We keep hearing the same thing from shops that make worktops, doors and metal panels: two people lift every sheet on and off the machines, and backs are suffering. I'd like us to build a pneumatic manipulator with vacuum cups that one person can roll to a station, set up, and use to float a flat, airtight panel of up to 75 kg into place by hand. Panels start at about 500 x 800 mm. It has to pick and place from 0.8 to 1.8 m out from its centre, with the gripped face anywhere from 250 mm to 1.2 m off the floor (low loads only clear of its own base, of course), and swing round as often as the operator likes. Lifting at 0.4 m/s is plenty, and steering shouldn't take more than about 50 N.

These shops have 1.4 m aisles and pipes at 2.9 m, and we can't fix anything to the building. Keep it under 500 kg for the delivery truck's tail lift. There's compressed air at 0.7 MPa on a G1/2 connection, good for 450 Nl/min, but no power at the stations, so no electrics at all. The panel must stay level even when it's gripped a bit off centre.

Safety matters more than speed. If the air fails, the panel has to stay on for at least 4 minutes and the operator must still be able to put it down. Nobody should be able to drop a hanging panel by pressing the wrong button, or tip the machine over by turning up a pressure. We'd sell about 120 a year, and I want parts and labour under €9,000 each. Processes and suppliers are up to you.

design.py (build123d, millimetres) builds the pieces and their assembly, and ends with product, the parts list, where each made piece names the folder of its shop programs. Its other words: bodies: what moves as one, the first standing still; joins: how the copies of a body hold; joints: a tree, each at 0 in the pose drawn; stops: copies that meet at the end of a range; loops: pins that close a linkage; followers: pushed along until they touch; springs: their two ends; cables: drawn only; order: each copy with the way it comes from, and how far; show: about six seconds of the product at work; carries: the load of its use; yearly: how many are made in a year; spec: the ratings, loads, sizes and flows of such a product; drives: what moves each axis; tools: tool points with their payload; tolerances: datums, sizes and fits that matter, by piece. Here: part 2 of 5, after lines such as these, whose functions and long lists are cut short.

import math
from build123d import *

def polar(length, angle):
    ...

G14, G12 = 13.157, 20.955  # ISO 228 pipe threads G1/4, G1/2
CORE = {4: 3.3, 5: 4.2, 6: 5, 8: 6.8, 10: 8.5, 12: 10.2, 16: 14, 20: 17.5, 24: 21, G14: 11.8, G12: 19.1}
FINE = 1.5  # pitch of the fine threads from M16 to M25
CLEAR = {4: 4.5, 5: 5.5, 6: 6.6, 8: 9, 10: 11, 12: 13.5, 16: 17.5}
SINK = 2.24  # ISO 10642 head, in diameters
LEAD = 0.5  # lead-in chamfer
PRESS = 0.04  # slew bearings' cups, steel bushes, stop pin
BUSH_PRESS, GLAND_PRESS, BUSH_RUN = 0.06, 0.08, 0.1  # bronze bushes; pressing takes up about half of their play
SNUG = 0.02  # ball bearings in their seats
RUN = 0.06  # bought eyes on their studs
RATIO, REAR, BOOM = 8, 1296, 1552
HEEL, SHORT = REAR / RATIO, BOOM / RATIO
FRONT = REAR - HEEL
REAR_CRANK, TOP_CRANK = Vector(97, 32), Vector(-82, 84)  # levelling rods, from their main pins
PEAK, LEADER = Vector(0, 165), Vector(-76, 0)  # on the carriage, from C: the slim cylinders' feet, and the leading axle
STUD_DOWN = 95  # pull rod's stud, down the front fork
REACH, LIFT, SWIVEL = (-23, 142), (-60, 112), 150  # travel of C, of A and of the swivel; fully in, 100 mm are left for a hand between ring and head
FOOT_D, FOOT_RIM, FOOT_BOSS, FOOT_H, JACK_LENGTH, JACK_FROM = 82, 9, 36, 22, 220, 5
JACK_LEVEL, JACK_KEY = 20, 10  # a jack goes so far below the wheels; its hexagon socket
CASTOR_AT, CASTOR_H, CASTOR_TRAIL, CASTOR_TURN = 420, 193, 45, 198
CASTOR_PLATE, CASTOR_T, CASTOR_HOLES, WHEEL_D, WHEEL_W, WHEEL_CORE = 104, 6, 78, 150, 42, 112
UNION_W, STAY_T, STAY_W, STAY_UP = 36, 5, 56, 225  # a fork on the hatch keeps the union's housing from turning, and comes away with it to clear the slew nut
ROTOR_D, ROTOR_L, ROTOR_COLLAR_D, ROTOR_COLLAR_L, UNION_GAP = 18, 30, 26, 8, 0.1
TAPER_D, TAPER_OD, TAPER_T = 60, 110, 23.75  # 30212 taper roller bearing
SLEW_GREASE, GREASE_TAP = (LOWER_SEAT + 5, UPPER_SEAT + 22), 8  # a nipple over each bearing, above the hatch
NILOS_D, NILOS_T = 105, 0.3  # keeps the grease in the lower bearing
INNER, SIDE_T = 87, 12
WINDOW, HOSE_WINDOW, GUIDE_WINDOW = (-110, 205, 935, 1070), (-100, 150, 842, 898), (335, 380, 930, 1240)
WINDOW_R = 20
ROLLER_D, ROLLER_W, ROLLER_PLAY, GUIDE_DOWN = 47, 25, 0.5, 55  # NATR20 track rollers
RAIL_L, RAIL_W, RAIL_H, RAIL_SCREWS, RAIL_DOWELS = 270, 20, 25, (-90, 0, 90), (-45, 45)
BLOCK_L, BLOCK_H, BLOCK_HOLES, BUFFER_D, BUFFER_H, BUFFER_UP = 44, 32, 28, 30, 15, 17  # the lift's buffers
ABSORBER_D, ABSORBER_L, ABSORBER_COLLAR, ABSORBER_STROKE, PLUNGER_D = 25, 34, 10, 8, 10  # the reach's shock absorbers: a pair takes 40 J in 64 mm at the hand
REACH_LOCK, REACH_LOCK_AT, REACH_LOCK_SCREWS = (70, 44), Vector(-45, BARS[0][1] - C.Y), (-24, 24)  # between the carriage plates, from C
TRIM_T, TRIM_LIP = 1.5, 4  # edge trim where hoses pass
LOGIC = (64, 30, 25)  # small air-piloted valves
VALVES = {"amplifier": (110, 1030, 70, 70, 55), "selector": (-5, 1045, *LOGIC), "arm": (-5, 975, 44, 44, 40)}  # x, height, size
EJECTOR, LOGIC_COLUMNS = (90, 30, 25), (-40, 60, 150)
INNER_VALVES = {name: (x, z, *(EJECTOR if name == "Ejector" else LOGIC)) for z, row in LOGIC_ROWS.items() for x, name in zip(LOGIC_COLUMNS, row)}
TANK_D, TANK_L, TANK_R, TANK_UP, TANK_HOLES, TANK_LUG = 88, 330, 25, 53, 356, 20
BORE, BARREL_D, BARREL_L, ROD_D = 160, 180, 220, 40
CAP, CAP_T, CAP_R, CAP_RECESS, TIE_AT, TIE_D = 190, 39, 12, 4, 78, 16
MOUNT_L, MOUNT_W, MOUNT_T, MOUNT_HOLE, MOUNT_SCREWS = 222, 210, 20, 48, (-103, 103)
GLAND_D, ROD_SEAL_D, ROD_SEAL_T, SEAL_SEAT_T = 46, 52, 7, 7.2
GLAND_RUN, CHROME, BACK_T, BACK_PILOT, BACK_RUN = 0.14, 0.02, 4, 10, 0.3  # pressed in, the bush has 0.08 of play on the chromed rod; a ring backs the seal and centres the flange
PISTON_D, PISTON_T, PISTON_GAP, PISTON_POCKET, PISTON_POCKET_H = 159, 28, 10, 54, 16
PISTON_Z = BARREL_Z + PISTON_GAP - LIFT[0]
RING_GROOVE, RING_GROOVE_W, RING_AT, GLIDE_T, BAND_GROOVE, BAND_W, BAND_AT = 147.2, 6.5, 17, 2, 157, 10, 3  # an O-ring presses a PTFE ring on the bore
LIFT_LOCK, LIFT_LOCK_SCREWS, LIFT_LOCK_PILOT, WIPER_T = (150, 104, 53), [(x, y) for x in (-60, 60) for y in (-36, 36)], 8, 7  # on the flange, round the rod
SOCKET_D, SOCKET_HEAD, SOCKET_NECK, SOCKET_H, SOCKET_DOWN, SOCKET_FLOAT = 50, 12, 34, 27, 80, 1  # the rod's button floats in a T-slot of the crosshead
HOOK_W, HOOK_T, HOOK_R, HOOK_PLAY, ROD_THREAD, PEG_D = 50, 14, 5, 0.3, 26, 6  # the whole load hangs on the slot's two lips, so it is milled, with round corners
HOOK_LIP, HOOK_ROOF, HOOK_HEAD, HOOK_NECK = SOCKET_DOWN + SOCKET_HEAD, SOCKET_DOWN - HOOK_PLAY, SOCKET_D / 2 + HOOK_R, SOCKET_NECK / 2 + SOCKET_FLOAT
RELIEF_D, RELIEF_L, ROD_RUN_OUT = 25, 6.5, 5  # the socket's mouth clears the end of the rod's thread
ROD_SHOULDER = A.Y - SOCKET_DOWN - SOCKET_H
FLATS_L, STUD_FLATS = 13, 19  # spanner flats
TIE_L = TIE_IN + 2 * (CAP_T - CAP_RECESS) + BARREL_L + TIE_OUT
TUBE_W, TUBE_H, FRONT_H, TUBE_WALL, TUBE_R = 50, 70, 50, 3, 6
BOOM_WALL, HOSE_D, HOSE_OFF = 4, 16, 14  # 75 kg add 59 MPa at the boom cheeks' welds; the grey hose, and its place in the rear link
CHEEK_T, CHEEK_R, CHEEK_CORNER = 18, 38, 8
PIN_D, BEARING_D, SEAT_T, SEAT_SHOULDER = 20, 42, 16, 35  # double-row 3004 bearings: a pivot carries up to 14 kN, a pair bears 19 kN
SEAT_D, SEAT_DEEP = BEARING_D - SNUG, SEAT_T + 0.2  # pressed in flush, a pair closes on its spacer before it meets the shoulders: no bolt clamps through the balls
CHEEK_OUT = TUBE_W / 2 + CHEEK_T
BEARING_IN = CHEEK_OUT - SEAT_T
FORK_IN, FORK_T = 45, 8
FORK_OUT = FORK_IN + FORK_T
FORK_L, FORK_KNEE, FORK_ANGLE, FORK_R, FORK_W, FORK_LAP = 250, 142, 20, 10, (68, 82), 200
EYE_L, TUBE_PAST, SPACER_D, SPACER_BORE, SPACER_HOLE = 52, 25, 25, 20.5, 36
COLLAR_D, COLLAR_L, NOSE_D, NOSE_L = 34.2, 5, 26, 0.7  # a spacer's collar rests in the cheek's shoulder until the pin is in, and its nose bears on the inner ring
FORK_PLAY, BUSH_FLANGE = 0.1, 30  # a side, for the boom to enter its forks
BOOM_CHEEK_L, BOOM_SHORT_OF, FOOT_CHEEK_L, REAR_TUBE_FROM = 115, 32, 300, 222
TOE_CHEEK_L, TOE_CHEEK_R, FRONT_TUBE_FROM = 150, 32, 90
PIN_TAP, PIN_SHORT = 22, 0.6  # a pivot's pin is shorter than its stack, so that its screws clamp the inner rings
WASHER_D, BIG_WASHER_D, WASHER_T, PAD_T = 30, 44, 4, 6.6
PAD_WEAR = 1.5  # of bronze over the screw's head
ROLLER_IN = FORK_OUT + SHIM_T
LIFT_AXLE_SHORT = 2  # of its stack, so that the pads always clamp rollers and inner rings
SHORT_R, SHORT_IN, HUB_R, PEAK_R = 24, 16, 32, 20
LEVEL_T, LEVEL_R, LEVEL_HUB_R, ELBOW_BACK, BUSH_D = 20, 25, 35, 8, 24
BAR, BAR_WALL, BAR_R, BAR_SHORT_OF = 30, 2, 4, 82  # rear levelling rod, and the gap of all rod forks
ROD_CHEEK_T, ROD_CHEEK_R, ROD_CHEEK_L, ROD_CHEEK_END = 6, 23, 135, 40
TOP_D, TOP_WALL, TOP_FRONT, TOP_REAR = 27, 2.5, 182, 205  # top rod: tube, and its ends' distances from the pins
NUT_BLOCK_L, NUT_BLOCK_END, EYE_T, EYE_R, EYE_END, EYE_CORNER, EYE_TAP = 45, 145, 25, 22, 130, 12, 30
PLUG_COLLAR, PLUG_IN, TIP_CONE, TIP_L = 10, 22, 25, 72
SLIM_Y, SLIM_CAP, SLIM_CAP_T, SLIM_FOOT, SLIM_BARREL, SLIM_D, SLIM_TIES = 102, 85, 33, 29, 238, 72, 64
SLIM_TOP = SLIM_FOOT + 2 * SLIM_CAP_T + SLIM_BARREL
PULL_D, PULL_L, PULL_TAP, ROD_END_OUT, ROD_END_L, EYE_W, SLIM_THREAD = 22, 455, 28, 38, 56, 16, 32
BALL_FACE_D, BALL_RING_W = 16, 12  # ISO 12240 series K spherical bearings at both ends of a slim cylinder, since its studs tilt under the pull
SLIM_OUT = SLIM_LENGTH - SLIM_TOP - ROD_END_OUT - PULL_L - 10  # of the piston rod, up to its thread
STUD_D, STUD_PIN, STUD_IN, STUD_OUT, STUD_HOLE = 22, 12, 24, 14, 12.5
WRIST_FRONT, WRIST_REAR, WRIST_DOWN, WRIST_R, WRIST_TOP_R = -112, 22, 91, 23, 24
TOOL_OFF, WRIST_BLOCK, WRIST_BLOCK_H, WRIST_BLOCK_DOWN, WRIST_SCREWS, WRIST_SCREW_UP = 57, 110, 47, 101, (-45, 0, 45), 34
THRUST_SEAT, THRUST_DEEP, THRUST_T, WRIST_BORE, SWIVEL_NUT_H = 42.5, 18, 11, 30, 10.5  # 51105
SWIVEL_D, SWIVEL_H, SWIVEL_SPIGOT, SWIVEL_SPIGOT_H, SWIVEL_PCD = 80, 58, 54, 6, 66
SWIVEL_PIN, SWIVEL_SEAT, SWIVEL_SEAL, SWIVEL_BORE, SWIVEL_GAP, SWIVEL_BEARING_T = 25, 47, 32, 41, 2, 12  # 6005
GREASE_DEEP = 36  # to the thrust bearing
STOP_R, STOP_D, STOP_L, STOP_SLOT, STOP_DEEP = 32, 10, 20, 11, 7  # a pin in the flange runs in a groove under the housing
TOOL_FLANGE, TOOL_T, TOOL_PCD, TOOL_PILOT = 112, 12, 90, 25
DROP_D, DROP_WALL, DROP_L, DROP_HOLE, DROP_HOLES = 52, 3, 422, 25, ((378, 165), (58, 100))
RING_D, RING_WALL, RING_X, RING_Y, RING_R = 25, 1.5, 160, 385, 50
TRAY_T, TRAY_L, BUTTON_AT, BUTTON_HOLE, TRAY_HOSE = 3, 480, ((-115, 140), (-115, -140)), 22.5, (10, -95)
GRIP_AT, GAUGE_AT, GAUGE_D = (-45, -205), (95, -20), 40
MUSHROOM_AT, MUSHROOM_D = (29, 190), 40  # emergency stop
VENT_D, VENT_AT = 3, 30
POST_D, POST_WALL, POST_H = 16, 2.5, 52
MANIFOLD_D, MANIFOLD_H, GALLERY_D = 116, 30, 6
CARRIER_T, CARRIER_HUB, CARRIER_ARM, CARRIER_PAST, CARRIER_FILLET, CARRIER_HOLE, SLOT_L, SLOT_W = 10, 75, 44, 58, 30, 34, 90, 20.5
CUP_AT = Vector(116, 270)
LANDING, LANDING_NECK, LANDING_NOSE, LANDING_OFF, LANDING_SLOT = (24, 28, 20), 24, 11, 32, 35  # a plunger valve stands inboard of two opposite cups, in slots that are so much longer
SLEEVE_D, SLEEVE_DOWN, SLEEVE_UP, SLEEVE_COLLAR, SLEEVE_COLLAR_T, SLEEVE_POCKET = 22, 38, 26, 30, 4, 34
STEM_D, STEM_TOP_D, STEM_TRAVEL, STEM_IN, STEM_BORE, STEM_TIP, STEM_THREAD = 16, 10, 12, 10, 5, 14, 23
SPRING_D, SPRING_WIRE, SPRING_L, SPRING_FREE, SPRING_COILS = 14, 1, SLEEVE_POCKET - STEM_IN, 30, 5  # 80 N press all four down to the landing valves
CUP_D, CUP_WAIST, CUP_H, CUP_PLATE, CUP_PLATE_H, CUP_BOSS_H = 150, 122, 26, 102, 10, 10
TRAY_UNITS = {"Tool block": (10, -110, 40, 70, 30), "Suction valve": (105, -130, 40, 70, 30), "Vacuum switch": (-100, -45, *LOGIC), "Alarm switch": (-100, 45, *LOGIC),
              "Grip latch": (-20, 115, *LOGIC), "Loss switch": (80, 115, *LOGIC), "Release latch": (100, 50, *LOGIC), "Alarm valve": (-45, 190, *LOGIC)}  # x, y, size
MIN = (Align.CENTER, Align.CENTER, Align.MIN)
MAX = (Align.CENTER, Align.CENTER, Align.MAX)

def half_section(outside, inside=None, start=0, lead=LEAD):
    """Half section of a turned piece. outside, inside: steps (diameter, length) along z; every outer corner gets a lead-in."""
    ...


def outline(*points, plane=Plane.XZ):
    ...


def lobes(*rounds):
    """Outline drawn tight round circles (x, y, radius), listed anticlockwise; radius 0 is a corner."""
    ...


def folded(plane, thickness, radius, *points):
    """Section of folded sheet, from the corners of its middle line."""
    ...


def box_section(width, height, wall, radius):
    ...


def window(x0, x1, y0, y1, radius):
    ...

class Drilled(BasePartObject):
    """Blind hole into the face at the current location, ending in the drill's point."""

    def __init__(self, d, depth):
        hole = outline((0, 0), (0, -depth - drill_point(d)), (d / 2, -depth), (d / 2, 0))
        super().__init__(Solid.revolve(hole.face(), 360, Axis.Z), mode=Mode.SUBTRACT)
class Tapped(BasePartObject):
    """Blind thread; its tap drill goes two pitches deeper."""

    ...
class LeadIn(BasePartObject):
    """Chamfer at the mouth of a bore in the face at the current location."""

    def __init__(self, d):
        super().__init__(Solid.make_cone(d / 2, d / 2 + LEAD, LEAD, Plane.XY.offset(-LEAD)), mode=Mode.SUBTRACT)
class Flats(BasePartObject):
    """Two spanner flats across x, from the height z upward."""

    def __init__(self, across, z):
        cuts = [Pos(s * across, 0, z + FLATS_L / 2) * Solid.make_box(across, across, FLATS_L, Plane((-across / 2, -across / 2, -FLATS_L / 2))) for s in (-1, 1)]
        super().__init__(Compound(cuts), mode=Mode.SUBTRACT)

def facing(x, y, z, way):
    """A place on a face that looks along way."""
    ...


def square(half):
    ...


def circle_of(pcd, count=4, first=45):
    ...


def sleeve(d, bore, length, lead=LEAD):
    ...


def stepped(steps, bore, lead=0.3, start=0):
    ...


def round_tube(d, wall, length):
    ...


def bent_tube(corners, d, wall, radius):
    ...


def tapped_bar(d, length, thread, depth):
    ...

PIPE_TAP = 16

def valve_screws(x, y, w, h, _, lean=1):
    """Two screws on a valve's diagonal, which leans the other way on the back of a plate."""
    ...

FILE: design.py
def make_piston():
    with BuildPart() as part:
        revolve(half_section([(PISTON_D, PISTON_T)], [(PISTON_POCKET, PISTON_POCKET_H), (24.2, PISTON_T - PISTON_POCKET_H - 1.6), (29, 1.6)]), Axis.Z)
        for d, width, z in ((RING_GROOVE, RING_GROOVE_W, RING_AT), (BAND_GROOVE, BAND_W + 0.2, BAND_AT)):
            revolve(outline((d / 2, z), (BORE / 2, z), (BORE / 2, z + width), (d / 2, z + width)), Axis.Z, mode=Mode.SUBTRACT)
    return part.part


ROD_NECK, ROD_BODY = PISTON_T - 1, ROD_SHOULDER - PISTON_Z - PISTON_T
ROD_GROUND = ROD_D - 2 * CHROME


def make_piston_rod():  # M24 at both ends
    with BuildPart() as part:
        revolve(half_section([(24, ROD_NECK), (ROD_GROUND, ROD_BODY), (24, ROD_THREAD)], lead=1.5), Axis.Z)
    return part.part


def make_tie_rod():  # M16 at both ends
    with BuildPart() as part:
        revolve(half_section([(TIE_D, TIE_L)], lead=1.2), Axis.Z)
    return part.part


def crosshead_face(stock=0):
    """The crosshead's outline with its T-slot; stock is left on the slot's walls."""
    head, neck, foot = HOOK_HEAD - stock, HOOK_NECK - stock, HOOK_LIP + HOOK_T
    with BuildSketch() as shape:
        add(lobes((0, 0, HUB_R), (6 - HOOK_W, 6 - foot, 6), (HOOK_W - 6, 6 - foot, 6), (REAR_CRANK.X, REAR_CRANK.Y, LEVEL_R)))
        add(window(-head, head, stock - HOOK_LIP, -stock - HOOK_ROOF, HOOK_R - stock), mode=Mode.SUBTRACT)
        with Locations((0, -HOOK_LIP - HOOK_T / 2)):
            Rectangle(2 * neck, HOOK_T + SOCKET_HEAD, mode=Mode.SUBTRACT)
    return shape.sketch


def make_crosshead():
    with BuildPart() as part:
        with BuildSketch():
            add(crosshead_face())
        extrude(amount=LEVEL_T)
        for d, x, y in ((PIN_D, 0, 0), (PIN_D, 0, -GUIDE_DOWN), (BUSH_D, REAR_CRANK.X, REAR_CRANK.Y)):
            with Locations((x, y, LEVEL_T)):
                Hole(d / 2)
                LeadIn(d)
    return part.part


def make_rod_socket():  # M24, with a hole for a hook spanner
    with BuildPart() as part:
        revolve(half_section([(SOCKET_NECK, SOCKET_H - SOCKET_HEAD), (SOCKET_D, SOCKET_HEAD)], lead=1), Axis.Z)
        revolve(outline((0, 0), (RELIEF_D / 2, 0), (RELIEF_D / 2, RELIEF_L - LEAD), (24 / 2, RELIEF_L), (24 / 2, SOCKET_H), (0, SOCKET_H)), Axis.Z, mode=Mode.SUBTRACT)
        with Locations(facing(0, SOCKET_D / 2, SOCKET_H - SOCKET_HEAD / 2, (0, 1, 0))):
            Drilled(PEG_D, PEG_D)
    return part.part


# ================================================================ links
REAR_TUBE_L, FRONT_TUBE_L, BOOM_TUBE_L = REAR - FORK_LAP - REAR_TUBE_FROM, FRONT - FORK_LAP - FRONT_TUBE_FROM, BOOM - SHORT - BOOM_SHORT_OF + TUBE_PAST


def link_tube(height, length, wall=TUBE_WALL, pin=None):
    with BuildPart() as part:
        extrude(box_section(height, TUBE_W, wall, TUBE_R), length)
        if pin:
            with Locations((pin, 0)):
                Hole(SPACER_HOLE / 2)
    return part.part


def make_rear_tube():
    return link_tube(TUBE_H, REAR_TUBE_L)


def make_front_tube():
    return link_tube(FRONT_H, FRONT_TUBE_L)


def make_boom_tube():
    return link_tube(TUBE_H, BOOM_TUBE_L, BOOM_WALL, TUBE_PAST)


def cheek(length, seats, radius=CHEEK_R):
    """A plate that is welded to a tube's side, with a bearing seat at each pin"""
    x, y = length - CHEEK_CORNER, radius - CHEEK_CORNER
    with BuildPart() as part:
        extrude(lobes((0, 0, radius), (x, -y, CHEEK_CORNER), (x, y, CHEEK_CORNER)), CHEEK_T)
        with Locations(*[(s, 0, CHEEK_T) for s in seats]):
            CounterBoreHole(SEAT_SHOULDER / 2, SEAT_D / 2, SEAT_DEEP)
            LeadIn(SEAT_D)
    return part.part


def make_eye_cheek():
    return cheek(EYE_L, [0])


def make_toe_cheek():
    return cheek(TOE_CHEEK_L, [0], TOE_CHEEK_R)


def make_foot_cheek():
    return cheek(FOOT_CHEEK_L, [0, HEEL])


def make_boom_cheek():
    return cheek(SHORT + BOOM_CHEEK_L, [0, SHORT])


FORK_SET = FORK_IN - TUBE_W / 2
FORK_RUN = FORK_SET / math.tan(math.radians(FORK_ANGLE))


def fork_plate(width, stud=False):
    """A cranked plate: the pin at the origin, the tube toward +x."""
    mid = FORK_T / 2
    with BuildPart() as part:
        extrude(folded(Plane.XZ, FORK_T, FORK_R, (0, mid), (FORK_KNEE, mid), (FORK_KNEE + FORK_RUN, mid - FORK_SET), (FORK_L, mid - FORK_SET)), width / 2, both=True)
        Cylinder(width / 2, FORK_T, align=MIN)
        with Locations((0, 0, FORK_T)):
            Hole(BUSH_D / 2)
            LeadIn(BUSH_D)
        if stud:
            with Locations((STUD_DOWN, 0)):
                Hole(STUD_HOLE / 2)
    return part.part


def make_front_fork():
    return fork_plate(FORK_W[0], stud=True)


def make_rear_fork():
    return fork_plate(FORK_W[1])


def make_short_link():
    with BuildPart() as part:
        extrude(lobes((0, 0, SHORT_R), (SHORT, 0, SHORT_R)), FORK_T)
        with Locations((0, 0, FORK_T), (SHORT, 0, FORK_T)):
            Hole(BUSH_D / 2)
            LeadIn(BUSH_D)
    return part.part


REACH_LOCK_HOLES = [REACH_LOCK_AT + Vector(x, 0) for x in REACH_LOCK_SCREWS]


def make_carriage_plate():
    with BuildPart() as part:
        with BuildSketch():
            add(lobes((LEADER.X, 0, SHORT_R), *[(p.X, p.Y, SHORT_R / 2) for p in REACH_LOCK_HOLES], (SHORT_R / 2, 0, SHORT_R)))
            add(lobes((LEADER.X / 2, 0, SHORT_R), (SHORT_R / 2, 0, SHORT_R), (PEAK.X, PEAK.Y, PEAK_R)))
        extrude(amount=FORK_T)
        with Locations((0, 0, FORK_T), (LEADER.X, 0, FORK_T)):
            Hole(PIN_D / 2)
            LeadIn(PIN_D)
        with Locations(PEAK):
            Hole(STUD_HOLE / 2)
        with Locations(*REACH_LOCK_HOLES):
            Hole(CLEAR[8] / 2)
    return part.part


def make_elbow_plate():
    with BuildPart() as part:
        with BuildSketch():
            add(lobes((0, 0, LEVEL_HUB_R), (REAR_CRANK.X, REAR_CRANK.Y, ELBOW_BACK), (TOP_CRANK.X, TOP_CRANK.Y, ELBOW_BACK)))
            with Locations(REAR_CRANK, TOP_CRANK):
                Circle(EYE_R)
        extrude(amount=LEVEL_T)
        with Locations((0, 0, LEVEL_T)):
            CounterBoreHole(SEAT_SHOULDER / 2, SEAT_D / 2, (LEVEL_T + SEAT_T) / 2)
            LeadIn(SEAT_D)
        with Locations(*[(p.X, p.Y, LEVEL_T) for p in (REAR_CRANK, TOP_CRANK)]):
            Hole(BUSH_D / 2)
            LeadIn(BUSH_D)
    return part.part


PIVOT_PIN_L, HEEL_PIN_L, ROD_PIN_L, AXLE_L = 2 * FORK_OUT - PIN_SHORT, 2 * FORK_IN - PIN_SHORT, BAR + 2 * ROD_CHEEK_T, 2 * (ROLLER_IN + ROLLER_W)


def make_pivot_pin():
    return tapped_bar(PIN_D, PIVOT_PIN_L, 10, PIN_TAP)


def make_heel_pin():
    return tapped_bar(PIN_D, HEEL_PIN_L, 8, PIN_TAP)


def make_axle():
    return tapped_bar(PIN_D, AXLE_L, 8, PIN_TAP)


def make_lift_axle():
    return tapped_bar(PIN_D, AXLE_L - LIFT_AXLE_SHORT, 8, PIN_TAP)


def make_rod_pin():
    with BuildPart() as part:
        revolve(half_section([(PIN_D, ROD_PIN_L)], start=-ROD_PIN_L / 2), Axis.Z)
        Hole(10 / 2)
    return part.part


def make_pin_washer():
    return sleeve(WASHER_D, CLEAR[10], WASHER_T, lead=1)


def make_rod_washer():
    return sleeve(BIG_WASHER_D, CLEAR[10], WASHER_T, lead=1)


def make_axle_pad():
    with BuildPart() as part:
        revolve(half_section([(WASHER_D + 4, PAD_T)]), Axis.Z)
        with Locations((0, 0, PAD_T)):
            CounterSinkHole(CLEAR[8] / 2, 8 * SINK / 2 + PAD_WEAR, counter_sink_angle=90)
    return part.part


SPACERS = {"fork": FORK_IN - CHEEK_OUT, "roller": FORK_OUT - CHEEK_OUT, "guide": FORK_OUT - LEVEL_T / 2, "carriage": 2 * FORK_IN}  # lengths of those that go onto their axle
SHORT_OUT, SHORT_PLAY, ROD_BUSH_L = SHORT_IN + FORK_T, 0.3, BAR - 1


def make_spacer(where):
    return sleeve(SPACER_D, SPACER_BORE, SPACERS[where], lead=0.3)


def collared(length):
    return stepped([(NOSE_D, NOSE_L), (COLLAR_D, length - 2 * NOSE_L), (NOSE_D, NOSE_L)], SPACER_BORE, lead=0.2)


def make_crosshead_spacer():
    return collared(BEARING_IN - LEVEL_T / 2)


def make_elbow_spacer():
    return collared(BEARING_IN - SEAT_T / 2)


def make_bearing_spacer():  # the hose passes its waist
    low, high = NOSE_L + COLLAR_L, 2 * BEARING_IN - NOSE_L - COLLAR_L
    with BuildPart() as part:
        add(collared(2 * BEARING_IN))
        revolve(outline((SPACER_D / 2, low), (COLLAR_D, low), (COLLAR_D, high), (SPACER_D / 2, high)), Axis.Z, mode=Mode.SUBTRACT)
    return part.part


def make_heel_ring():
    return stepped([(COLLAR_D, BEARING_IN - SHORT_OUT - SHORT_PLAY - NOSE_L), (NOSE_D, NOSE_L)], SPACER_BORE, lead=0.2)


def link_stay(d, bore, end):
    """Joins the two short links, which are pressed onto its ends."""
    return stepped([(d, end), (BUSH_FLANGE - 2, 2 * SHORT_IN), (d, end)], bore, start=-SHORT_IN - end)


def make_link_spacer():
    return link_stay(BUSH_D + PRESS, PIN_D + BUSH_RUN, FORK_T + SHORT_PLAY)


def make_short_bush():
    return link_stay(BUSH_D + BUSH_PRESS, PIN_D + BUSH_RUN, FORK_T)


def fork_bush(flange):
    """Pressed into a fork plate from the inside, up to its flange."""
    return stepped([(NOSE_D + 1, flange), (BUSH_D + PRESS, FORK_T)], PIN_D + BUSH_RUN, lead=LEAD, start=-flange)


def make_fork_bush():
    return fork_bush(FORK_IN - CHEEK_OUT - FORK_PLAY)


def make_eye_spacer():
    return fork_bush(FORK_IN - BAR / 2)


def flanged_bush(plate):
    flange = (ROD_BUSH_L - plate) / 2
    return stepped([(BUSH_D + BUSH_PRESS, ROD_BUSH_L - flange), (BUSH_FLANGE, flange)], PIN_D + BUSH_RUN, lead=0.4, start=-ROD_BUSH_L / 2)


def make_rod_bush():
    return flanged_bush(LEVEL_T)


def make_eye_bush():
    return flanged_bush(EYE_T)


REAR_ROD_L, TOP_TUBE_L = REAR - 2 * BAR_SHORT_OF, BOOM - TOP_FRONT - TOP_REAR


def make_rear_rod():
    with BuildPart() as part:
        extrude(box_section(BAR, BAR, BAR_WALL, BAR_R), REAR_ROD_L)
    return part.part


def make_rod_cheek():
    x, y = ROD_CHEEK_L - 4, ROD_CHEEK_END / 2 - 4
    with BuildPart() as part:
        extrude(lobes((0, 0, ROD_CHEEK_R), (x, -y, 4), (x, y, 4)), ROD_CHEEK_T)
        with Locations((0, 0, ROD_CHEEK_T)):
            Hole(PIN_D / 2)
            LeadIn(PIN_D)
    return part.part


def make_nut_block():  # M16 x 1.5
    with BuildPart() as part:
        Box(BAR, BAR, NUT_BLOCK_L, align=MIN)
        Hole(16 / 2)
    return part.part


def make_rod_eye():
    with BuildPart() as part:
        extrude(lobes((0, 0, EYE_R), *[(EYE_END - EYE_CORNER, s * (EYE_R - EYE_CORNER), EYE_CORNER) for s in (-1, 1)]), EYE_T)
        with Locations((0, 0, EYE_T)):
            Hole(BUSH_D / 2)
            LeadIn(BUSH_D)
        with Locations(facing(EYE_END, 0, EYE_T / 2, (1, 0, 0))):
            Tapped(16, EYE_TAP)
    return part.part


def make_top_tube():
    return round_tube(TOP_D, TOP_WALL, TOP_TUBE_L)


PLUG_D = TOP_D - 2 * TOP_WALL - 0.3


def make_rod_plug():
    with BuildPart() as part:
        revolve(half_section([(TOP_D, PLUG_COLLAR), (PLUG_D, PLUG_IN)], start=-PLUG_COLLAR), Axis.Z)
        Hole(16 / 2)
    return part.part


def make_rod_tip():  # M16 x 1.5 against the plug's M16 x 2: a turn of the tube sets the wrist's level by 0.5 mm
    end = -TIP_CONE - TIP_L
    with BuildPart() as part:
        revolve(outline((0, end), (6.8, end), (8, end + 1.2), (8, -TIP_CONE), (TOP_D / 2, -5), (TOP_D / 2, 0), (PLUG_D / 2, 0),
                        (PLUG_D / 2, PLUG_IN - LEAD), (PLUG_D / 2 - LEAD, PLUG_IN), (0, PLUG_IN)), Axis.Z)
    return part.part


PULL_FLATS_AT = PULL_TAP + FLATS_L - PULL_L / 2


def make_pull_rod():  # M16 x 1.5 on the cylinder's rod, M12 for the rod end
    with BuildPart() as part:
        revolve(half_section([(PULL_D, PULL_L)], start=-PULL_L / 2), Axis.Z)
        with Locations((0, 0, PULL_L / 2)):
            Tapped(12, PULL_TAP)
        with Locations(facing(0, 0, -PULL_L / 2, (0, 0, -1))):
            Tapped(16, PULL_TAP, FINE)
        Flats(STUD_FLATS, PULL_FLATS_AT)
    return part.part


STUD_L = SLIM_Y - EYE_W / 2 - FORK_OUT - 0.1
STUD_FLATS_AT = STUD_L - FLATS_L - 4


def make_stud():  # M12 through the plate, M8 beyond the eye, whose washer seats on the pin's shoulder
    pin, shoulder = (STUD_PIN - RUN) / 2, STUD_L + EYE_W + 0.2
    with BuildPart() as part:
        revolve(half_section([(12, STUD_IN), (STUD_D, STUD_L), (8, EYE_W + 0.2 + STUD_OUT)], start=-STUD_IN, lead=0.9), Axis.Z)
        revolve(outline((0, STUD_L), (pin, STUD_L), (pin, shoulder - 0.2), (pin - 0.2, shoulder), (0, shoulder)), Axis.Z)
        Flats(STUD_FLATS, STUD_FLATS_AT)
    return part.part


# ================================================================ wrist and drop tube
def make_wrist_plate():
    with BuildPart() as part:
        extrude(lobes((WRIST_FRONT + 4, 4 - WRIST_DOWN, 4), (WRIST_REAR - 4, 4 - WRIST_DOWN, 4), (0, 0, WRIST_R), (TOP_CRANK.X, TOP_CRANK.Y, WRIST_TOP_R),
                      (WRIST_FRONT + 18, TOP_CRANK.Y + 2, 18)), FORK_T)
        with Locations((0, 0, FORK_T), (TOP_CRANK.X, TOP_CRANK.Y, FORK_T)):
            Hole(BUSH_D / 2)
            LeadIn(BUSH_D)
        with Locations(*[(x - TOOL_OFF, WRIST_SCREW_UP - WRIST_BLOCK_DOWN) for x in WRIST_SCREWS]):
            Hole(CLEAR[8] / 2)
    return part.part


def make_wrist_block():
    with BuildPart() as part:
        with BuildSketch():
            RectangleRounded(WRIST_BLOCK, 2 * FORK_IN, 3)
        extrude(amount=WRIST_BLOCK_H)
        with Locations((0, 0, WRIST_BLOCK_H)):
            CounterBoreHole(WRIST_BORE / 2, THRUST_SEAT / 2, THRUST_DEEP)
            LeadIn(THRUST_SEAT)
        with Locations(facing(0, 0, 0, (0, 0, -1))):
            Hole(SWIVEL_SPIGOT / 2, SWIVEL_SPIGOT_H + 1)
            LeadIn(SWIVEL_SPIGOT)
        with Locations(*[(p.X, p.Y, WRIST_BLOCK_H) for p in circle_of(SWIVEL_PCD)]):
            CounterSinkHole(CLEAR[6] / 2, 6 * SINK / 2, counter_sink_angle=90)
        with Locations(*[facing(x, s * FORK_IN, WRIST_SCREW_UP, (0, s, 0)) for x in WRIST_SCREWS for s in (-1, 1)]):
            Tapped(8, 14)
        with Locations(facing(-WRIST_BLOCK / 2, 0, WRIST_SCREW_UP, (-1, 0, 0))):
            Tapped(6, GREASE_TAP)
            Drilled(CORE[6], GREASE_DEEP)
    return part.part


SWIVEL_LOW = 20  # depth of the lower seat: seal and bearing
STOP_ARC = SWIVEL - math.degrees((STOP_SLOT - STOP_D) / 2 / STOP_R)  # to the middle of the groove's ends


def make_swivel_housing():
    middle = SWIVEL_H + SWIVEL_SPIGOT_H - SWIVEL_LOW - SWIVEL_BEARING_T
    with BuildPart() as part:
        revolve(half_section([(SWIVEL_D, SWIVEL_H), (SWIVEL_SPIGOT - 0.06, SWIVEL_SPIGOT_H)],
                             [(SWIVEL_SEAT - SNUG, SWIVEL_LOW), (SWIVEL_BORE, middle), (SWIVEL_SEAT - SNUG, SWIVEL_BEARING_T)]), Axis.Z)
        with BuildSketch():
            SlotArc(Edge.make_three_point_arc(*[polar(STOP_R, s * STOP_ARC) for s in (-1, 0, 1)]), STOP_SLOT)
        extrude(amount=STOP_DEEP, mode=Mode.SUBTRACT)
        with Locations(*[(p.X, p.Y, SWIVEL_H) for p in circle_of(SWIVEL_PCD)]):
            Tapped(6, 15)
    return part.part


SWIVEL_SHOULDER = SWIVEL_GAP + SWIVEL_LOW - SWIVEL_BEARING_T
SWIVEL_THREAD = SWIVEL_NUT_H + 4
SWIVEL_TOP = SWIVEL_GAP + SWIVEL_H + WRIST_BLOCK_H - THRUST_DEEP + THRUST_T + SWIVEL_THREAD - 2  # the spindle's end, over its flange
SWIVEL_STEPS = [(TOOL_PILOT - 0.1, 5), (TOOL_FLANGE, TOOL_T), (SWIVEL_SEAL, SWIVEL_SHOULDER), (SWIVEL_PIN, SWIVEL_TOP - SWIVEL_SHOULDER)]


def make_swivel_spindle():  # M25 x 1.5 for the locknut
    with BuildPart() as part:
        revolve(half_section(SWIVEL_STEPS, start=-5, lead=1), Axis.Z)
        with Locations(*circle_of(TOOL_PCD, first=0)):
            Hole(10 / 2)
        with Locations((STOP_R, 0)):
            Hole((STOP_D - PRESS) / 2)  # undersize dowel reamer
    return part.part


def make_tool_flange():
    with BuildPart() as part:
        Cylinder(TOOL_FLANGE / 2, TOOL_T, align=MIN)
        with Locations((0, 0, TOOL_T)):
            Hole(TOOL_PILOT / 2)
            LeadIn(TOOL_PILOT)
        with Locations(*circle_of(TOOL_PCD, first=0)):
            Hole(CLEAR[10] / 2)
    return part.part


def make_drop_tube():
    with BuildPart() as part:
        add(round_tube(DROP_D, DROP_WALL, DROP_L))
        with Locations(*[facing(*polar(DROP_D / 2, turn) + Vector(0, 0, z), polar(1, turn)) for z, turn in DROP_HOLES]):
            Drilled(DROP_HOLE, 4 * DROP_WALL)
    return part.part


# ================================================================ lifter
RING_PATH = [Vector(RING_X, 0), Vector(RING_X, RING_Y), Vector(-RING_X, RING_Y), Vector(-RING_X, 0)]


def make_ring_half():
    with BuildPart() as part:
        add(bent_tube(RING_PATH, RING_D, RING_WALL, RING_R))
        with Locations(facing(RING_X, VENT_AT, -RING_D / 2, (0, 0, -1))):
            Drilled(VENT_D, 3 * RING_WALL)  # vents the ring while it is welded shut
    return part.part


def make_tray():
    with BuildPart() as part:
        with BuildSketch():
            RectangleRounded(2 * RING_X - RING_D, TRAY_L, 2)
        extrude(amount=TRAY_T)
        for d, places in ((CLEAR[10], circle_of(TOOL_PCD, first=0)), (BUTTON_HOLE, [*BUTTON_AT, GRIP_AT, MUSHROOM_AT]), (DROP_HOLE, [TRAY_HOSE]), (GAUGE_D + 0.5, [GAUGE_AT]),
                          (CLEAR[5], [p for unit in TRAY_UNITS.values() for p in valve_screws(*unit)])):
            with Locations(*places):
                Hole(d / 2)
    return part.part


def make_post():
    return round_tube(POST_D, POST_WALL, POST_H)

def make_manifold():
    with BuildPart() as part:
        revolve(half_section([(MANIFOLD_D, MANIFOLD_H)], lead=1), Axis.Z)
        Hole(G14 / 2)  # filter above, release valve below
        with Locations(*circle_of(TOOL_PCD, first=0)):
            Hole(CLEAR[10] / 2)
        with Locations(*[facing(p.X, p.Y, MANIFOLD_H / 2, p) for p in circle_of(MANIFOLD_D)]):
            Tapped(G14, 12)
            Drilled(GALLERY_D, MANIFOLD_D / 2 - 4)
    return part.part


CUPS = [Vector(u * CUP_AT.X, v * CUP_AT.Y) for u, v in square(1)]


def make_carrier():
    slant = math.degrees(math.atan2(CUP_AT.Y, CUP_AT.X))
    with BuildPart() as part:
        with BuildSketch() as plan:
            Circle(CARRIER_HUB)
            for turn in (slant, -slant):
                SlotOverall(2 * (CUP_AT.length + CARRIER_PAST), CARRIER_ARM, rotation=turn)
            fillet(plan.vertices().filter_by(lambda v: abs(v.X) > CARRIER_ARM / 2 and abs(v.Y) < CARRIER_HUB), CARRIER_FILLET)
            for cup in CUPS:
                with Locations(cup - cup.normalized() * LANDING_SLOT / 2):
                    SlotOverall(SLOT_L + LANDING_SLOT, SLOT_W, rotation=slant if cup.X * cup.Y > 0 else -slant, mode=Mode.SUBTRACT)
            Circle(CARRIER_HOLE / 2, mode=Mode.SUBTRACT)
        extrude(amount=CARRIER_T)
        with Locations(*circle_of(TOOL_PCD, first=0)):
            Hole(CLEAR[10] / 2)
    return part.part


def make_cup_sleeve():  # M20 x 1.5 through the carrier's slot
    with BuildPart() as part:
        revolve(half_section([(SLEEVE_D, SLEEVE_DOWN - SLEEVE_COLLAR_T), (SLEEVE_COLLAR, SLEEVE_COLLAR_T), (20, SLEEVE_UP)], start=-SLEEVE_DOWN, lead=1), Axis.Z)
        with Locations(facing(0, 0, -SLEEVE_DOWN, (0, 0, -1))):
            CounterBoreHole(STEM_TOP_D / 2 + 0.05, STEM_D / 2, SLEEVE_POCKET)  # spring pocket
    return part.part


STEM_STEPS = [(12, STEM_TIP), (STEM_D - 0.1, STEM_TRAVEL + STEM_IN), (STEM_TOP_D, SLEEVE_DOWN - STEM_IN + SLEEVE_UP + STEM_THREAD - 2)]


def make_cup_stem():  # M12 into the cup, M10 for the nut and the elbow; the vacuum passes through it, and it is drilled from both ends
    with BuildPart() as part:
        revolve(half_section(STEM_STEPS, start=-STEM_TIP, lead=0.9), Axis.Z)
        Hole(STEM_BORE / 2)
    return part.part


def make_cup_spring():
    return round_tube(SPRING_D, SPRING_WIRE, SPRING_L)


# ================================================================ standard parts
HEX = {6: (10, 4, 5.2, 3.2), 8: (13, 5.3, 6.8, 4), 10: (16, 6.4, 8.4, 5), 12: (18, 7.5, 10.8, 6), 16: (24, 10, 14.8, 8), 20: (30, 12.5, 18, 10), 24: (36, 15, 21.5, 12)}  # flats, head, nut, thin nut
NYLOC = {8: 9.2, 10: 11.4, 12: 14.4}  # height
KEY = {5: 3, 6: 4, 8: 5, 10: 6}
WASHER = {8: (8.4, 16, 1.6), 12: (13, 24, 2.5), 16: (17, 30, 3)}


def hexagon(flats, height, start=0):
    corner = flats / math.sqrt(3)
    cut = (corner - flats / 2) * 0.8
    with BuildPart() as part:
        with BuildSketch(Plane.XY.offset(start)):
            RegularPolygon(flats / 2, 6, major_radius=False)
        extrude(amount=height)
        revolve(outline((0, start), (corner + 1, start), (corner + 1, start + height - cut - 1), (corner - cut, start + height), (0, start + height)), Axis.Z, mode=Mode.INTERSECT)
    return part.part


def make_hex_bolt(d, length):
    with BuildPart() as part:
        add(hexagon(*HEX[d][:2]))
        Cylinder(d / 2, length, align=MAX)
    return part.part


def socket_screw(d, length, head, key):
    """head: its half section, from the axis over the top down to the shank."""
    with BuildPart() as part:
        revolve(outline(*head, (d / 2, -length), (0, -length)), Axis.Z)
        with BuildSketch(Plane.XY.offset(head[0][1])):
            RegularPolygon(key / 2, 6, major_radius=False)
        extrude(amount=-0.45 * d, mode=Mode.SUBTRACT)
    return part.part


def make_cap_screw(d, length):
    r = {5: 8.5, 6: 10, 8: 13, 10: 16}[d] / 2
    return socket_screw(d, length, [(0, d), (0.9 * r, d), (r, 0.9 * d), (r, 0), (d / 2, 0)], KEY[d] + 1 + (d > 8))


def make_button_screw(d, length):
    r, h = {5: 9.5, 8: 14, 10: 17.5}[d] / 2, 0.55 * d
    return socket_screw(d, length, [(0, h), (0.42 * r, h), (0.9 * r, 0.4 * h), (r, 0.15 * h), (r, 0), (d / 2, 0)], KEY[d])


def make_sunk_screw(d, length):
    return socket_screw(d, length, [(0, 0), (d * SINK / 2, 0), (d / 2, -d * (SINK - 1) / 2)], KEY[d])


def make_nut(d, thin=False):
    with BuildPart() as part:
        add(hexagon(HEX[d][0], HEX[d][3 if thin else 2]))
        Hole(d / 2)
    return part.part


def make_nyloc_nut(d):
    flats, _, height, _ = HEX[d]
    with BuildPart() as part:
        add(hexagon(flats, height))
        with Locations((0, 0, height)):
            Cone(0.47 * flats, 0.4 * flats, NYLOC[d] - height, align=MIN)
        Hole(d / 2)
    return part.part


def make_washer(d):
    bore, outside, thickness = WASHER[d]
    return sleeve(outside, bore, thickness, lead=0)


def make_dowel(d, length, start=0, lead=None):
    with BuildPart() as part:
        revolve(half_section([(d, length)], start=start, lead=lead or d / 10), Axis.Z)
    return part.part


def make_threaded_rod(d, length):
    return make_dowel(d, length, -length, 0.6)


def make_jack_screw():
    with BuildPart() as part:
        add(make_threaded_rod(20, JACK_LENGTH))
        with BuildSketch():
            RegularPolygon(JACK_KEY / 2, 6, major_radius=False)
        extrude(amount=-JACK_KEY, mode=Mode.SUBTRACT)
    return part.part


def make_o_ring(bore, cord):
    with BuildPart() as part:
        Torus((bore + cord) / 2, cord / 2)
    return part.part


def make_taper_ring(cone):
    """30212, from the cone's back face."""
    bore, outside = TAPER_D / 2, TAPER_OD / 2
    with BuildPart() as part:
        revolve(outline((bore, 0), (50.5, 0), (50.5, 4.75), (45.5, 22), (bore, 22)) if cone else outline((50.6, 4.75), (outside, 4.75), (outside, TAPER_T), (45.1, TAPER_T)), Axis.Z)
    return part.part


def make_grease_ring():
    """Clamped on the cone's back face; its rim runs on the cup."""
    bore, rim = TAPER_D / 2, NILOS_D / 2
    with BuildPart() as part:
        revolve(outline((bore, -NILOS_T), (rim, -NILOS_T), (rim, 4.7), (rim - NILOS_T, 4.7), (rim - NILOS_T, 0), (bore, 0)), Axis.Z)
    return part.part


def make_rod_seal():
    """A U-cup; its lips are drawn as they stand before it is fitted."""
    rod, seat = ROD_D / 2, ROD_SEAL_D / 2
    with BuildPart() as part:
        revolve(outline((rod - 0.7, 0), (rod + 1.5, 0), (rod + 3, 3.5), (seat - 1.5, 0), (seat + 0.5, 0), (seat, 3), (seat, ROD_SEAL_T), (rod, ROD_SEAL_T), (rod, 3)), Axis.Z)
    return part.part


def make_locknut(d, outside, height):
    with BuildPart() as part:
        add(sleeve(outside, d, height))
        with PolarLocations(outside / 2, 4):
            Box(4, 6, height, align=MIN, mode=Mode.SUBTRACT)
    return part.part


def make_track_roller():
    with BuildPart() as part:
        revolve(half_section([(37, 0.5), (ROLLER_D, ROLLER_W - 1), (37, 0.5)], [(PIN_D, ROLLER_W)], lead=0.3), Axis.Z)
    return part.part


def make_buffer():
    with BuildPart() as part:
        revolve(half_section([(8, RAIL_W - 4), (BUFFER_D, BUFFER_H)], start=4 - RAIL_W), Axis.Z)
    return part.part


def make_absorber():  # its collar is the stop
    with BuildPart() as part:
        revolve(half_section([(ABSORBER_D, ABSORBER_L), (BUFFER_D, ABSORBER_COLLAR)], start=-ABSORBER_L), Axis.Z)
        with Locations((0, 0, ABSORBER_COLLAR)):
            Hole(PLUNGER_D / 2 + 0.05, 3 * ABSORBER_STROKE)
    return part.part


def make_plunger():
    return make_dowel(PLUNGER_D, 3 * ABSORBER_STROKE, ABSORBER_COLLAR - 2 * ABSORBER_STROKE, LEAD)


def make_wiper():
    rod, seat = ROD_GROUND / 2, MOUNT_HOLE / 2
    with BuildPart() as part:
        revolve(outline((rod + 1, 0), (seat, 0), (seat, WIPER_T), (rod + 1, WIPER_T + 2), (rod - 0.5, WIPER_T + 2), (rod + 1, WIPER_T / 2)), Axis.Z)
    return part.part


def make_grommet(hole, bore, wall):
    with BuildPart() as part:
        revolve(half_section([(hole + 2, 1.5), (hole, wall), (hole + 4, 1.5)], [(bore, wall + 3)], start=-wall - 1.5, lead=0.3), Axis.Z)
    return part.part


def make_window_trim():
    x0, x1, z0, z1 = HOSE_WINDOW
    with BuildPart() as part:
        for out, z, height in ((0, 0, SIDE_T), (TRIM_LIP, -TRIM_T, TRIM_T), (TRIM_LIP, SIDE_T, TRIM_T)):
            extrude(Pos(0, 0, z) * window(x0 - out, x1 + out, z0 - out, z1 + out, WINDOW_R + out), height)
        extrude(window(x0 + TRIM_T, x1 - TRIM_T, z0 + TRIM_T, z1 - TRIM_T, WINDOW_R - TRIM_T), 2 * SIDE_T, both=True, mode=Mode.SUBTRACT)
    return part.part


def tube_insert(wall):
    with BuildPart() as part:
        extrude(box_section(TUBE_H - 2 * wall, TUBE_W - 2 * wall, TRIM_T, TUBE_R - wall), 2 * TRIM_LIP)
        extrude(box_section(TUBE_H, TUBE_W, wall + TRIM_T, TUBE_R), -TRIM_T)
    return part.part


def make_boom_insert():
    return tube_insert(BOOM_WALL)


def make_tube_insert():  # it grips the hose, so that the loop in the head takes the movement
    with BuildPart() as part:
        add(tube_insert(TUBE_WALL))
        with BuildSketch(Plane.YZ):
            RectangleRounded(TUBE_H, TUBE_W, TUBE_R)
            with Locations((HOSE_OFF, 0)):
                Circle(HOSE_D / 2, mode=Mode.SUBTRACT)
        extrude(amount=-TRIM_T)
    return part.part


RACE_T = 14
AXLE_DOWN = CASTOR_H - WHEEL_D / 2


def make_castor_plate():
    with BuildPart() as part:
        with BuildSketch():
            RectangleRounded(CASTOR_PLATE, CASTOR_PLATE, 12)
        extrude(amount=-CASTOR_T)
        Cylinder(37, CASTOR_T + RACE_T, align=MAX)
        Cylinder(8, CASTOR_T + RACE_T + 6.2, align=MAX)
        with Locations((0, 0, -CASTOR_T - RACE_T - 6.2)):
            Cylinder(13, 5, align=MAX)
        with Locations(*square(CASTOR_HOLES / 2)):
            Hole(CLEAR[10] / 2)
    return part.part


def make_castor_fork():
    top, inside = -CASTOR_T - RACE_T - 0.1, WHEEL_W / 2 + 4
    with BuildPart() as part:
        with Locations((0, 0, top)):
            Cylinder(37, 6, align=MAX)
        for y in (-inside, inside + 4):
            extrude(Plane.XZ.offset(-y) * lobes((-24, top - 1, 0), (CASTOR_TRAIL, -AXLE_DOWN, 16), (27, top - 1, 0)), 4)
        Hole(8.1)
        with Locations(facing(CASTOR_TRAIL, 0, -AXLE_DOWN, (0, 1, 0))):
            Cylinder(6, 2 * inside + 8)
        with Locations(*[facing(CASTOR_TRAIL, s * (inside + 4), -AXLE_DOWN, (0, s, 0)) for s in (-1, 1)]):
            add(hexagon(18, 8))
    return part.part


def make_castor_wheel():
    with BuildPart() as part:
        revolve(half_section([(40, 7.8), (WHEEL_CORE, WHEEL_W - 8), (40, 7.8)], [(12.1, WHEEL_W + 7.6)], start=-WHEEL_W / 2 - 3.8, lead=2), Axis.Z)
        for s in (-1, 1):
            revolve(outline((24, s * 19), (28, s * 9), (44, s * 9), (48, s * 19)), Axis.Z, mode=Mode.SUBTRACT)
    return part.part


def make_castor_tyre():
    with BuildPart() as part:
        Cylinder(WHEEL_D / 2, WHEEL_W)
        fillet(part.edges().filter_by(GeomType.CIRCLE), 12)
        Hole(WHEEL_CORE / 2)
    return part.part


def make_slim_foot():
    with BuildPart() as part:
        with BuildSketch(Plane.YZ.offset(SLIM_FOOT)):
            RectangleRounded(SLIM_CAP, SLIM_CAP, 8)
        extrude(amount=SLIM_CAP_T)
        extrude(lobes((0, 0, 17), (SLIM_FOOT, -24, 0), (SLIM_FOOT, 24, 0)), BALL_RING_W / 2, both=True)
        Cylinder(BALL_FACE_D / 2, EYE_W)
        Hole(STUD_PIN / 2)
    return part.part


def make_slim_barrel():
    with BuildPart() as part:
        with BuildSketch(Plane.YZ.offset(SLIM_FOOT + SLIM_CAP_T)):
            Circle(SLIM_D / 2)
            Circle(63 / 2, mode=Mode.SUBTRACT)
            for turn in (45, 135):
                Rectangle(SLIM_TIES * math.sqrt(2), 3, rotation=turn)
            Circle(63 / 2, mode=Mode.SUBTRACT)
            with Locations(*square(SLIM_TIES / 2)):
                Circle(4.5)
        extrude(amount=SLIM_BARREL)
    return part.part


SLIM_PORT, PORT_TAP = (SLIM_TOP - SLIM_CAP_T / 2, -SLIM_CAP / 2, 0), 11


def make_slim_head():
    with BuildPart() as part:
        with BuildSketch(Plane.YZ.offset(SLIM_TOP)):
            RectangleRounded(SLIM_CAP, SLIM_CAP, 8)
        extrude(amount=-SLIM_CAP_T)
        with Locations(facing(SLIM_TOP, 0, 0, (1, 0, 0))):
            Cylinder(19, 10, align=MIN)
            Hole(10.05)
        with Locations(facing(SLIM_TOP - SLIM_CAP_T, 0, 0, (-1, 0, 0))):
            add(sleeve(63, 40, 2, lead=0))
        with Locations(*[facing(SLIM_TOP, y, z, (1, 0, 0)) for y, z in square(SLIM_TIES / 2)]):
            add(hexagon(*HEX[8][::2]))
        with Locations(facing(*SLIM_PORT, (0, -1, 0))):
            Hole(G14 / 2, PORT_TAP)
    return part.part


def make_slim_rod():
    piston = SLIM_FOOT + SLIM_CAP_T + 32
    with BuildPart() as part:
        with Locations(Rot(0, 90, 0)):
            add(revolve(half_section([(62.9, 30), (20, SLIM_TOP + SLIM_OUT - piston - 30), (16, SLIM_THREAD)], start=piston), Axis.Z, mode=Mode.PRIVATE))
    return part.part


def make_rod_end():
    with BuildPart() as part:
        Cylinder(16, BALL_RING_W)
        Cylinder(BALL_FACE_D / 2, EYE_W)
        with Locations(facing(-10, 0, 0, (-1, 0, 0))):
            Cylinder(5.9, 10, align=MIN)
        with Locations(facing(-20, 0, 0, (-1, 0, 0))):
            Cylinder(8, ROD_END_OUT - 20, align=MIN)
            Cylinder(6, ROD_END_L - 20, align=MIN)
        Hole(STUD_PIN / 2)
    return part.part


def make_cup():
    r, waist = CUP_D / 2, CUP_WAIST / 2
    with BuildPart() as part:
        revolve(outline((r - 4, 0), (r, 0), (r, 2), (waist, CUP_H - 8), (waist, CUP_H - 2), (waist - 3, CUP_H), (6, CUP_H), (6, CUP_H - 10), (waist - 8, CUP_H - 12)), Axis.Z)
    return part.part


def make_cup_plate():
    r = CUP_PLATE / 2
    with BuildPart() as part:
        revolve(outline((9, 0), (r, 0), (r - 2, CUP_PLATE_H - 4), (r - 16, CUP_PLATE_H), (9, CUP_PLATE_H)), Axis.Z)
    return part.part


def make_cup_joint():
    with BuildPart() as part:
        add(hexagon(26, CUP_BOSS_H))
        Cylinder(9, CUP_PLATE_H, align=MAX)
        Hole(12 / 2)
    return part.part


# ---------------------------------------------------------------- valves and fittings; their push-in ports: place, way out, hose size
NIPPLE, NIPPLE_IN = 10, 5
PX, NX, PY, NY, PZ, NZ = (1, 0, 0), (-1, 0, 0), (0, 1, 0), (0, -1, 0), (0, 0, 1), (0, 0, -1)
LOGIC_PORTS = [((x, 0, LOGIC[2]), PZ, 4) for x in (-15, -5, 5, 15)]  # inlet, outlet, pilot, and a branch of the inlet
PORTS = {
    "Inlet fitting": [((0, 0, 8), PZ, 12)],
    "Union housing": [((0, 0, 46), PZ, 12)],
    "Spindle fitting": [((0, 0, 8), PZ, 12)],
    "Filter regulator": [((-22, -11, -8), NX, 12), ((-22, 11, 8), NX, 12), ((-22, -13, 11), NX, 4)],  # inlet, outlet, a branch of the outlet
    "Air tank": [((x, -TANK_D / 2, TANK_UP), NY, 4) for x in (-45, -30, 120)],  # inlet, outlet, and the line to the reserve tank
    "Reserve tank": [((36, -TANK_D / 2, TANK_UP), NY, 4)],
    "Vacuum tank": [((100, TANK_D / 2, TANK_UP), PY, 8)],
    "Distributor": [((0, -44, 24), PZ, 12), ((0, -22, 24), PZ, 12), ((0, 0, 24), PZ, HOSE_D)]  # supply in and out, and the grey hose
    + [((-13, y, 16), NX, d) for y, d in ((-38, 6), (-26, 6), (-14, 4), (-3, 4), (44, 4))]  # five more outlets of the supply
    + [((13, y, 16), PX, 4) for y in (-48, -36, -24, -12, 0)]  # the grey hose's reserve air, gripped twice, run and lower
    + [((-13, -52, 16), NX, 8), ((0, 28, 24), PZ, 8), ((0, 44, 24), PZ, 8)],  # its vacuum, from the ejector and both tanks
    "Amplifier": [((0, -35, 28), NY, 12), ((35, 0, 28), PX, 20), ((-35, 15, 13), NX, 4)],
    "Selector": [((32, 0, 13), PX, 4), ((-32, -7, 13), NX, 4), ((-32, 7, 13), NX, 4), ((0, 15, 13), PY, 4)],
    "Arm regulator": [((-10, -22, 20), NY, 6), ((10, -22, 20), NY, 6)],
    **{name: LOGIC_PORTS for name in ("Run valve", "Cut-off valve", "Unlock gate", "Lowering gate")},  # the run valve's last port is a second outlet
    **{name: LOGIC_PORTS[:3] for name in ("Trip valve", "Shuttle valve")},  # the shuttle's last is a second inlet
    "Overspeed valve": LOGIC_PORTS[:2] + [((15, 0, LOGIC[2]), PZ, 6)],
    "Lowering valve": [((15, 0, LOGIC[2]), PZ, 6), ((-5, 0, LOGIC[2]), PZ, 4)],  # inlet, pilot
    "Ejector": [((-10, 0, EJECTOR[2]), PZ, 6), ((-26, 0, EJECTOR[2]), PZ, 8)],  # air, vacuum
    "Balance regulator": [((0, y, -44), NZ, 4) for y in (-12, 0, 12)],
    "Toggle valve": [((x, y, -30), NZ, 4) for x, y in square(7)[:3]],  # inlet and two outlets
    "Sense elbow": [((8, 0, 16), PX, 6)],
    "Blocking valve": [((0, -16, 26), NY, 20), ((0, 0, 44), PZ, 4), ((-16, 0, 26), NX, 6)],  # supply, pilot, and a port on the cylinder's side
    "Lift lock": [((-LIFT_LOCK[0] / 2, -30, 40), NX, 4)],  # a gauge port of its release chamber
    "Lock throttle": [((0, 0, 24), PZ, 4)],
    "Reach lock": [((0, -REACH_LOCK[1] / 2, -32), NY, 4)],
    "Brake caliper": [((0, -30, -30), NY, 4)],
    "Hose tee": [((-30, 0, 0), NX, 6), ((30, -5, 0), PX, 6), ((30, 5, 0), PX, 6)],
    "Port check": [((0, 0, 16), PZ, 6)],
    "Tool block": [((0, 15, 30), PZ, HOSE_D), ((20, -20, 15), PX, 8)] + [((-20, y, 15), NX, 4) for y in (-24, -12, 0, 12, 24)]  # grey hose, vacuum; air, lower, air, gripped, run
    + [((20, y, 15), PX, 4) for y in (-5, 6, 17, 28)],  # lower, and air three times
    "Suction valve": [((-20, 0, 15), NX, 8), ((-6, 35, 15), PY, 8)] + [((0, y, 0), NZ, 4) for y in (12, 0, -12)],  # from the tanks, to the cups, the pilot and two branches of it
    **{name: [((x, y, 0), NZ, d) for (x, y, _), _, d in LOGIC_PORTS] for name, place in TRAY_UNITS.items() if place[2:] == LOGIC},  # a latch's last port resets it; the loss switch's is a second inlet
    **{name: [((15, y, -24), PX, 4) for y in (7, -7)] for name in ("Button valve", "Stop valve")},  # inlet, outlet
    "Landing valve": [((LANDING[0] / 2, y, LANDING[2] / 2), PX, 4) for y in (-7, 7)],
    "Vacuum filter": [((0, -21, 26), NY, 8), ((-21, 0, 30), NX, 4), ((0, 21, 30), PY, 4), ((21, 0, 30), PX, 4)],  # the small ports are on the cups' side of its check valve
    "Vacuum gauge": [((x, 0, -24), NZ, 4) for x in (-6, 6)],
    "Release valve": [((0, 11, 24), PY, 4)],
    "Manifold fitting": [((0, 0, 6), PZ, 8)],
    "Stem elbow": [((8, 0, 14), PX, 8)],
}


def nipples(name):
    with BuildPart() as part:
        for at, way, d in PORTS[name]:
            with Locations(facing(*Vector(at) + Vector(way) * NIPPLE, way)):
                Cylinder(d / 2 + 2.4, NIPPLE + 1, align=MAX)
                Cylinder(d / 2, NIPPLE_IN, align=MAX, mode=Mode.SUBTRACT)
    return part.part


def block_valve(name, w, h, depth, screws, hole, dome=None):
    with BuildPart() as part:
        with BuildSketch():
            RectangleRounded(w, h, 3)
        extrude(amount=depth)
        if dome:
            with Locations((0, 0, depth)):
                Cylinder(dome[0] / 2, dome[1], align=MIN)
        add(nipples(name))
        with Locations(*screws):
            Hole(hole / 2)
    return part.part


def make_plate_valve(name, place, dome=None):
    size = place[2:]
    return block_valve(name, *size, valve_screws(0, 0, *size), CLEAR[5], dome)


SAFETY_PORT = (0, VALVES["amplifier"][3] / 2, 28)  # a second outlet of the amplifier


def make_amplifier():
    with BuildPart() as part:
        add(make_plate_valve("Amplifier", VALVES["amplifier"], (60, 16)))
        with Locations(facing(*SAFETY_PORT, PY)):
            Hole(G12 / 2, PIPE_TAP)
    return part.part


def make_inner_valve(name):
    return make_plate_valve(name, INNER_VALVES[name])


def make_tray_unit(name):
    size = TRAY_UNITS[name][2:]
    return block_valve(name, *size, valve_screws(0, 0, *size), 5)


WHISTLE_PORT = (0, LOGIC[1] / 2, LOGIC[2] / 2)  # a branch of the outlet
WHISTLE_VALVE_L = 25  # it stands between this port and the whistle


def make_alarm_switch():
    with BuildPart() as part:
        add(make_tray_unit("Alarm switch"))
        with Locations(facing(*WHISTLE_PORT, PY)):
            Hole(G14 / 2, PORT_TAP)
    return part.part


def make_vacuum_gauge():
    with BuildPart() as part:
        add(make_knob(GAUGE_D + 5, 4))
        Cylinder(GAUGE_D / 2, 24, align=MAX)
        add(nipples("Vacuum gauge"))
    return part.part


def make_union_rotor():
    with BuildPart() as part:
        add(screw_in(G12, 12, 27, 10, (ROTOR_D, ROTOR_L)))
        with Locations((0, 0, ROTOR_L)):
            Cylinder(ROTOR_COLLAR_D / 2, ROTOR_COLLAR_L, align=MAX)
    return part.part


def make_union_housing():
    with BuildPart() as part:
        with BuildSketch(Plane.XY.offset(10 + UNION_GAP)):
            RectangleRounded(UNION_W, UNION_W, 5)
        extrude(amount=UNION_W - UNION_GAP)
        chamfer(part.faces().sort_by(Axis.Z)[-1].edges(), 2)
        Hole((ROTOR_D + UNION_GAP) / 2, ROTOR_L)
        with Locations((0, 0, ROTOR_L + UNION_GAP)):
            Cylinder((ROTOR_COLLAR_D + UNION_GAP) / 2, ROTOR_COLLAR_L + 2 * UNION_GAP, align=MAX, mode=Mode.SUBTRACT)
        add(nipples("Union housing"))
    return part.part
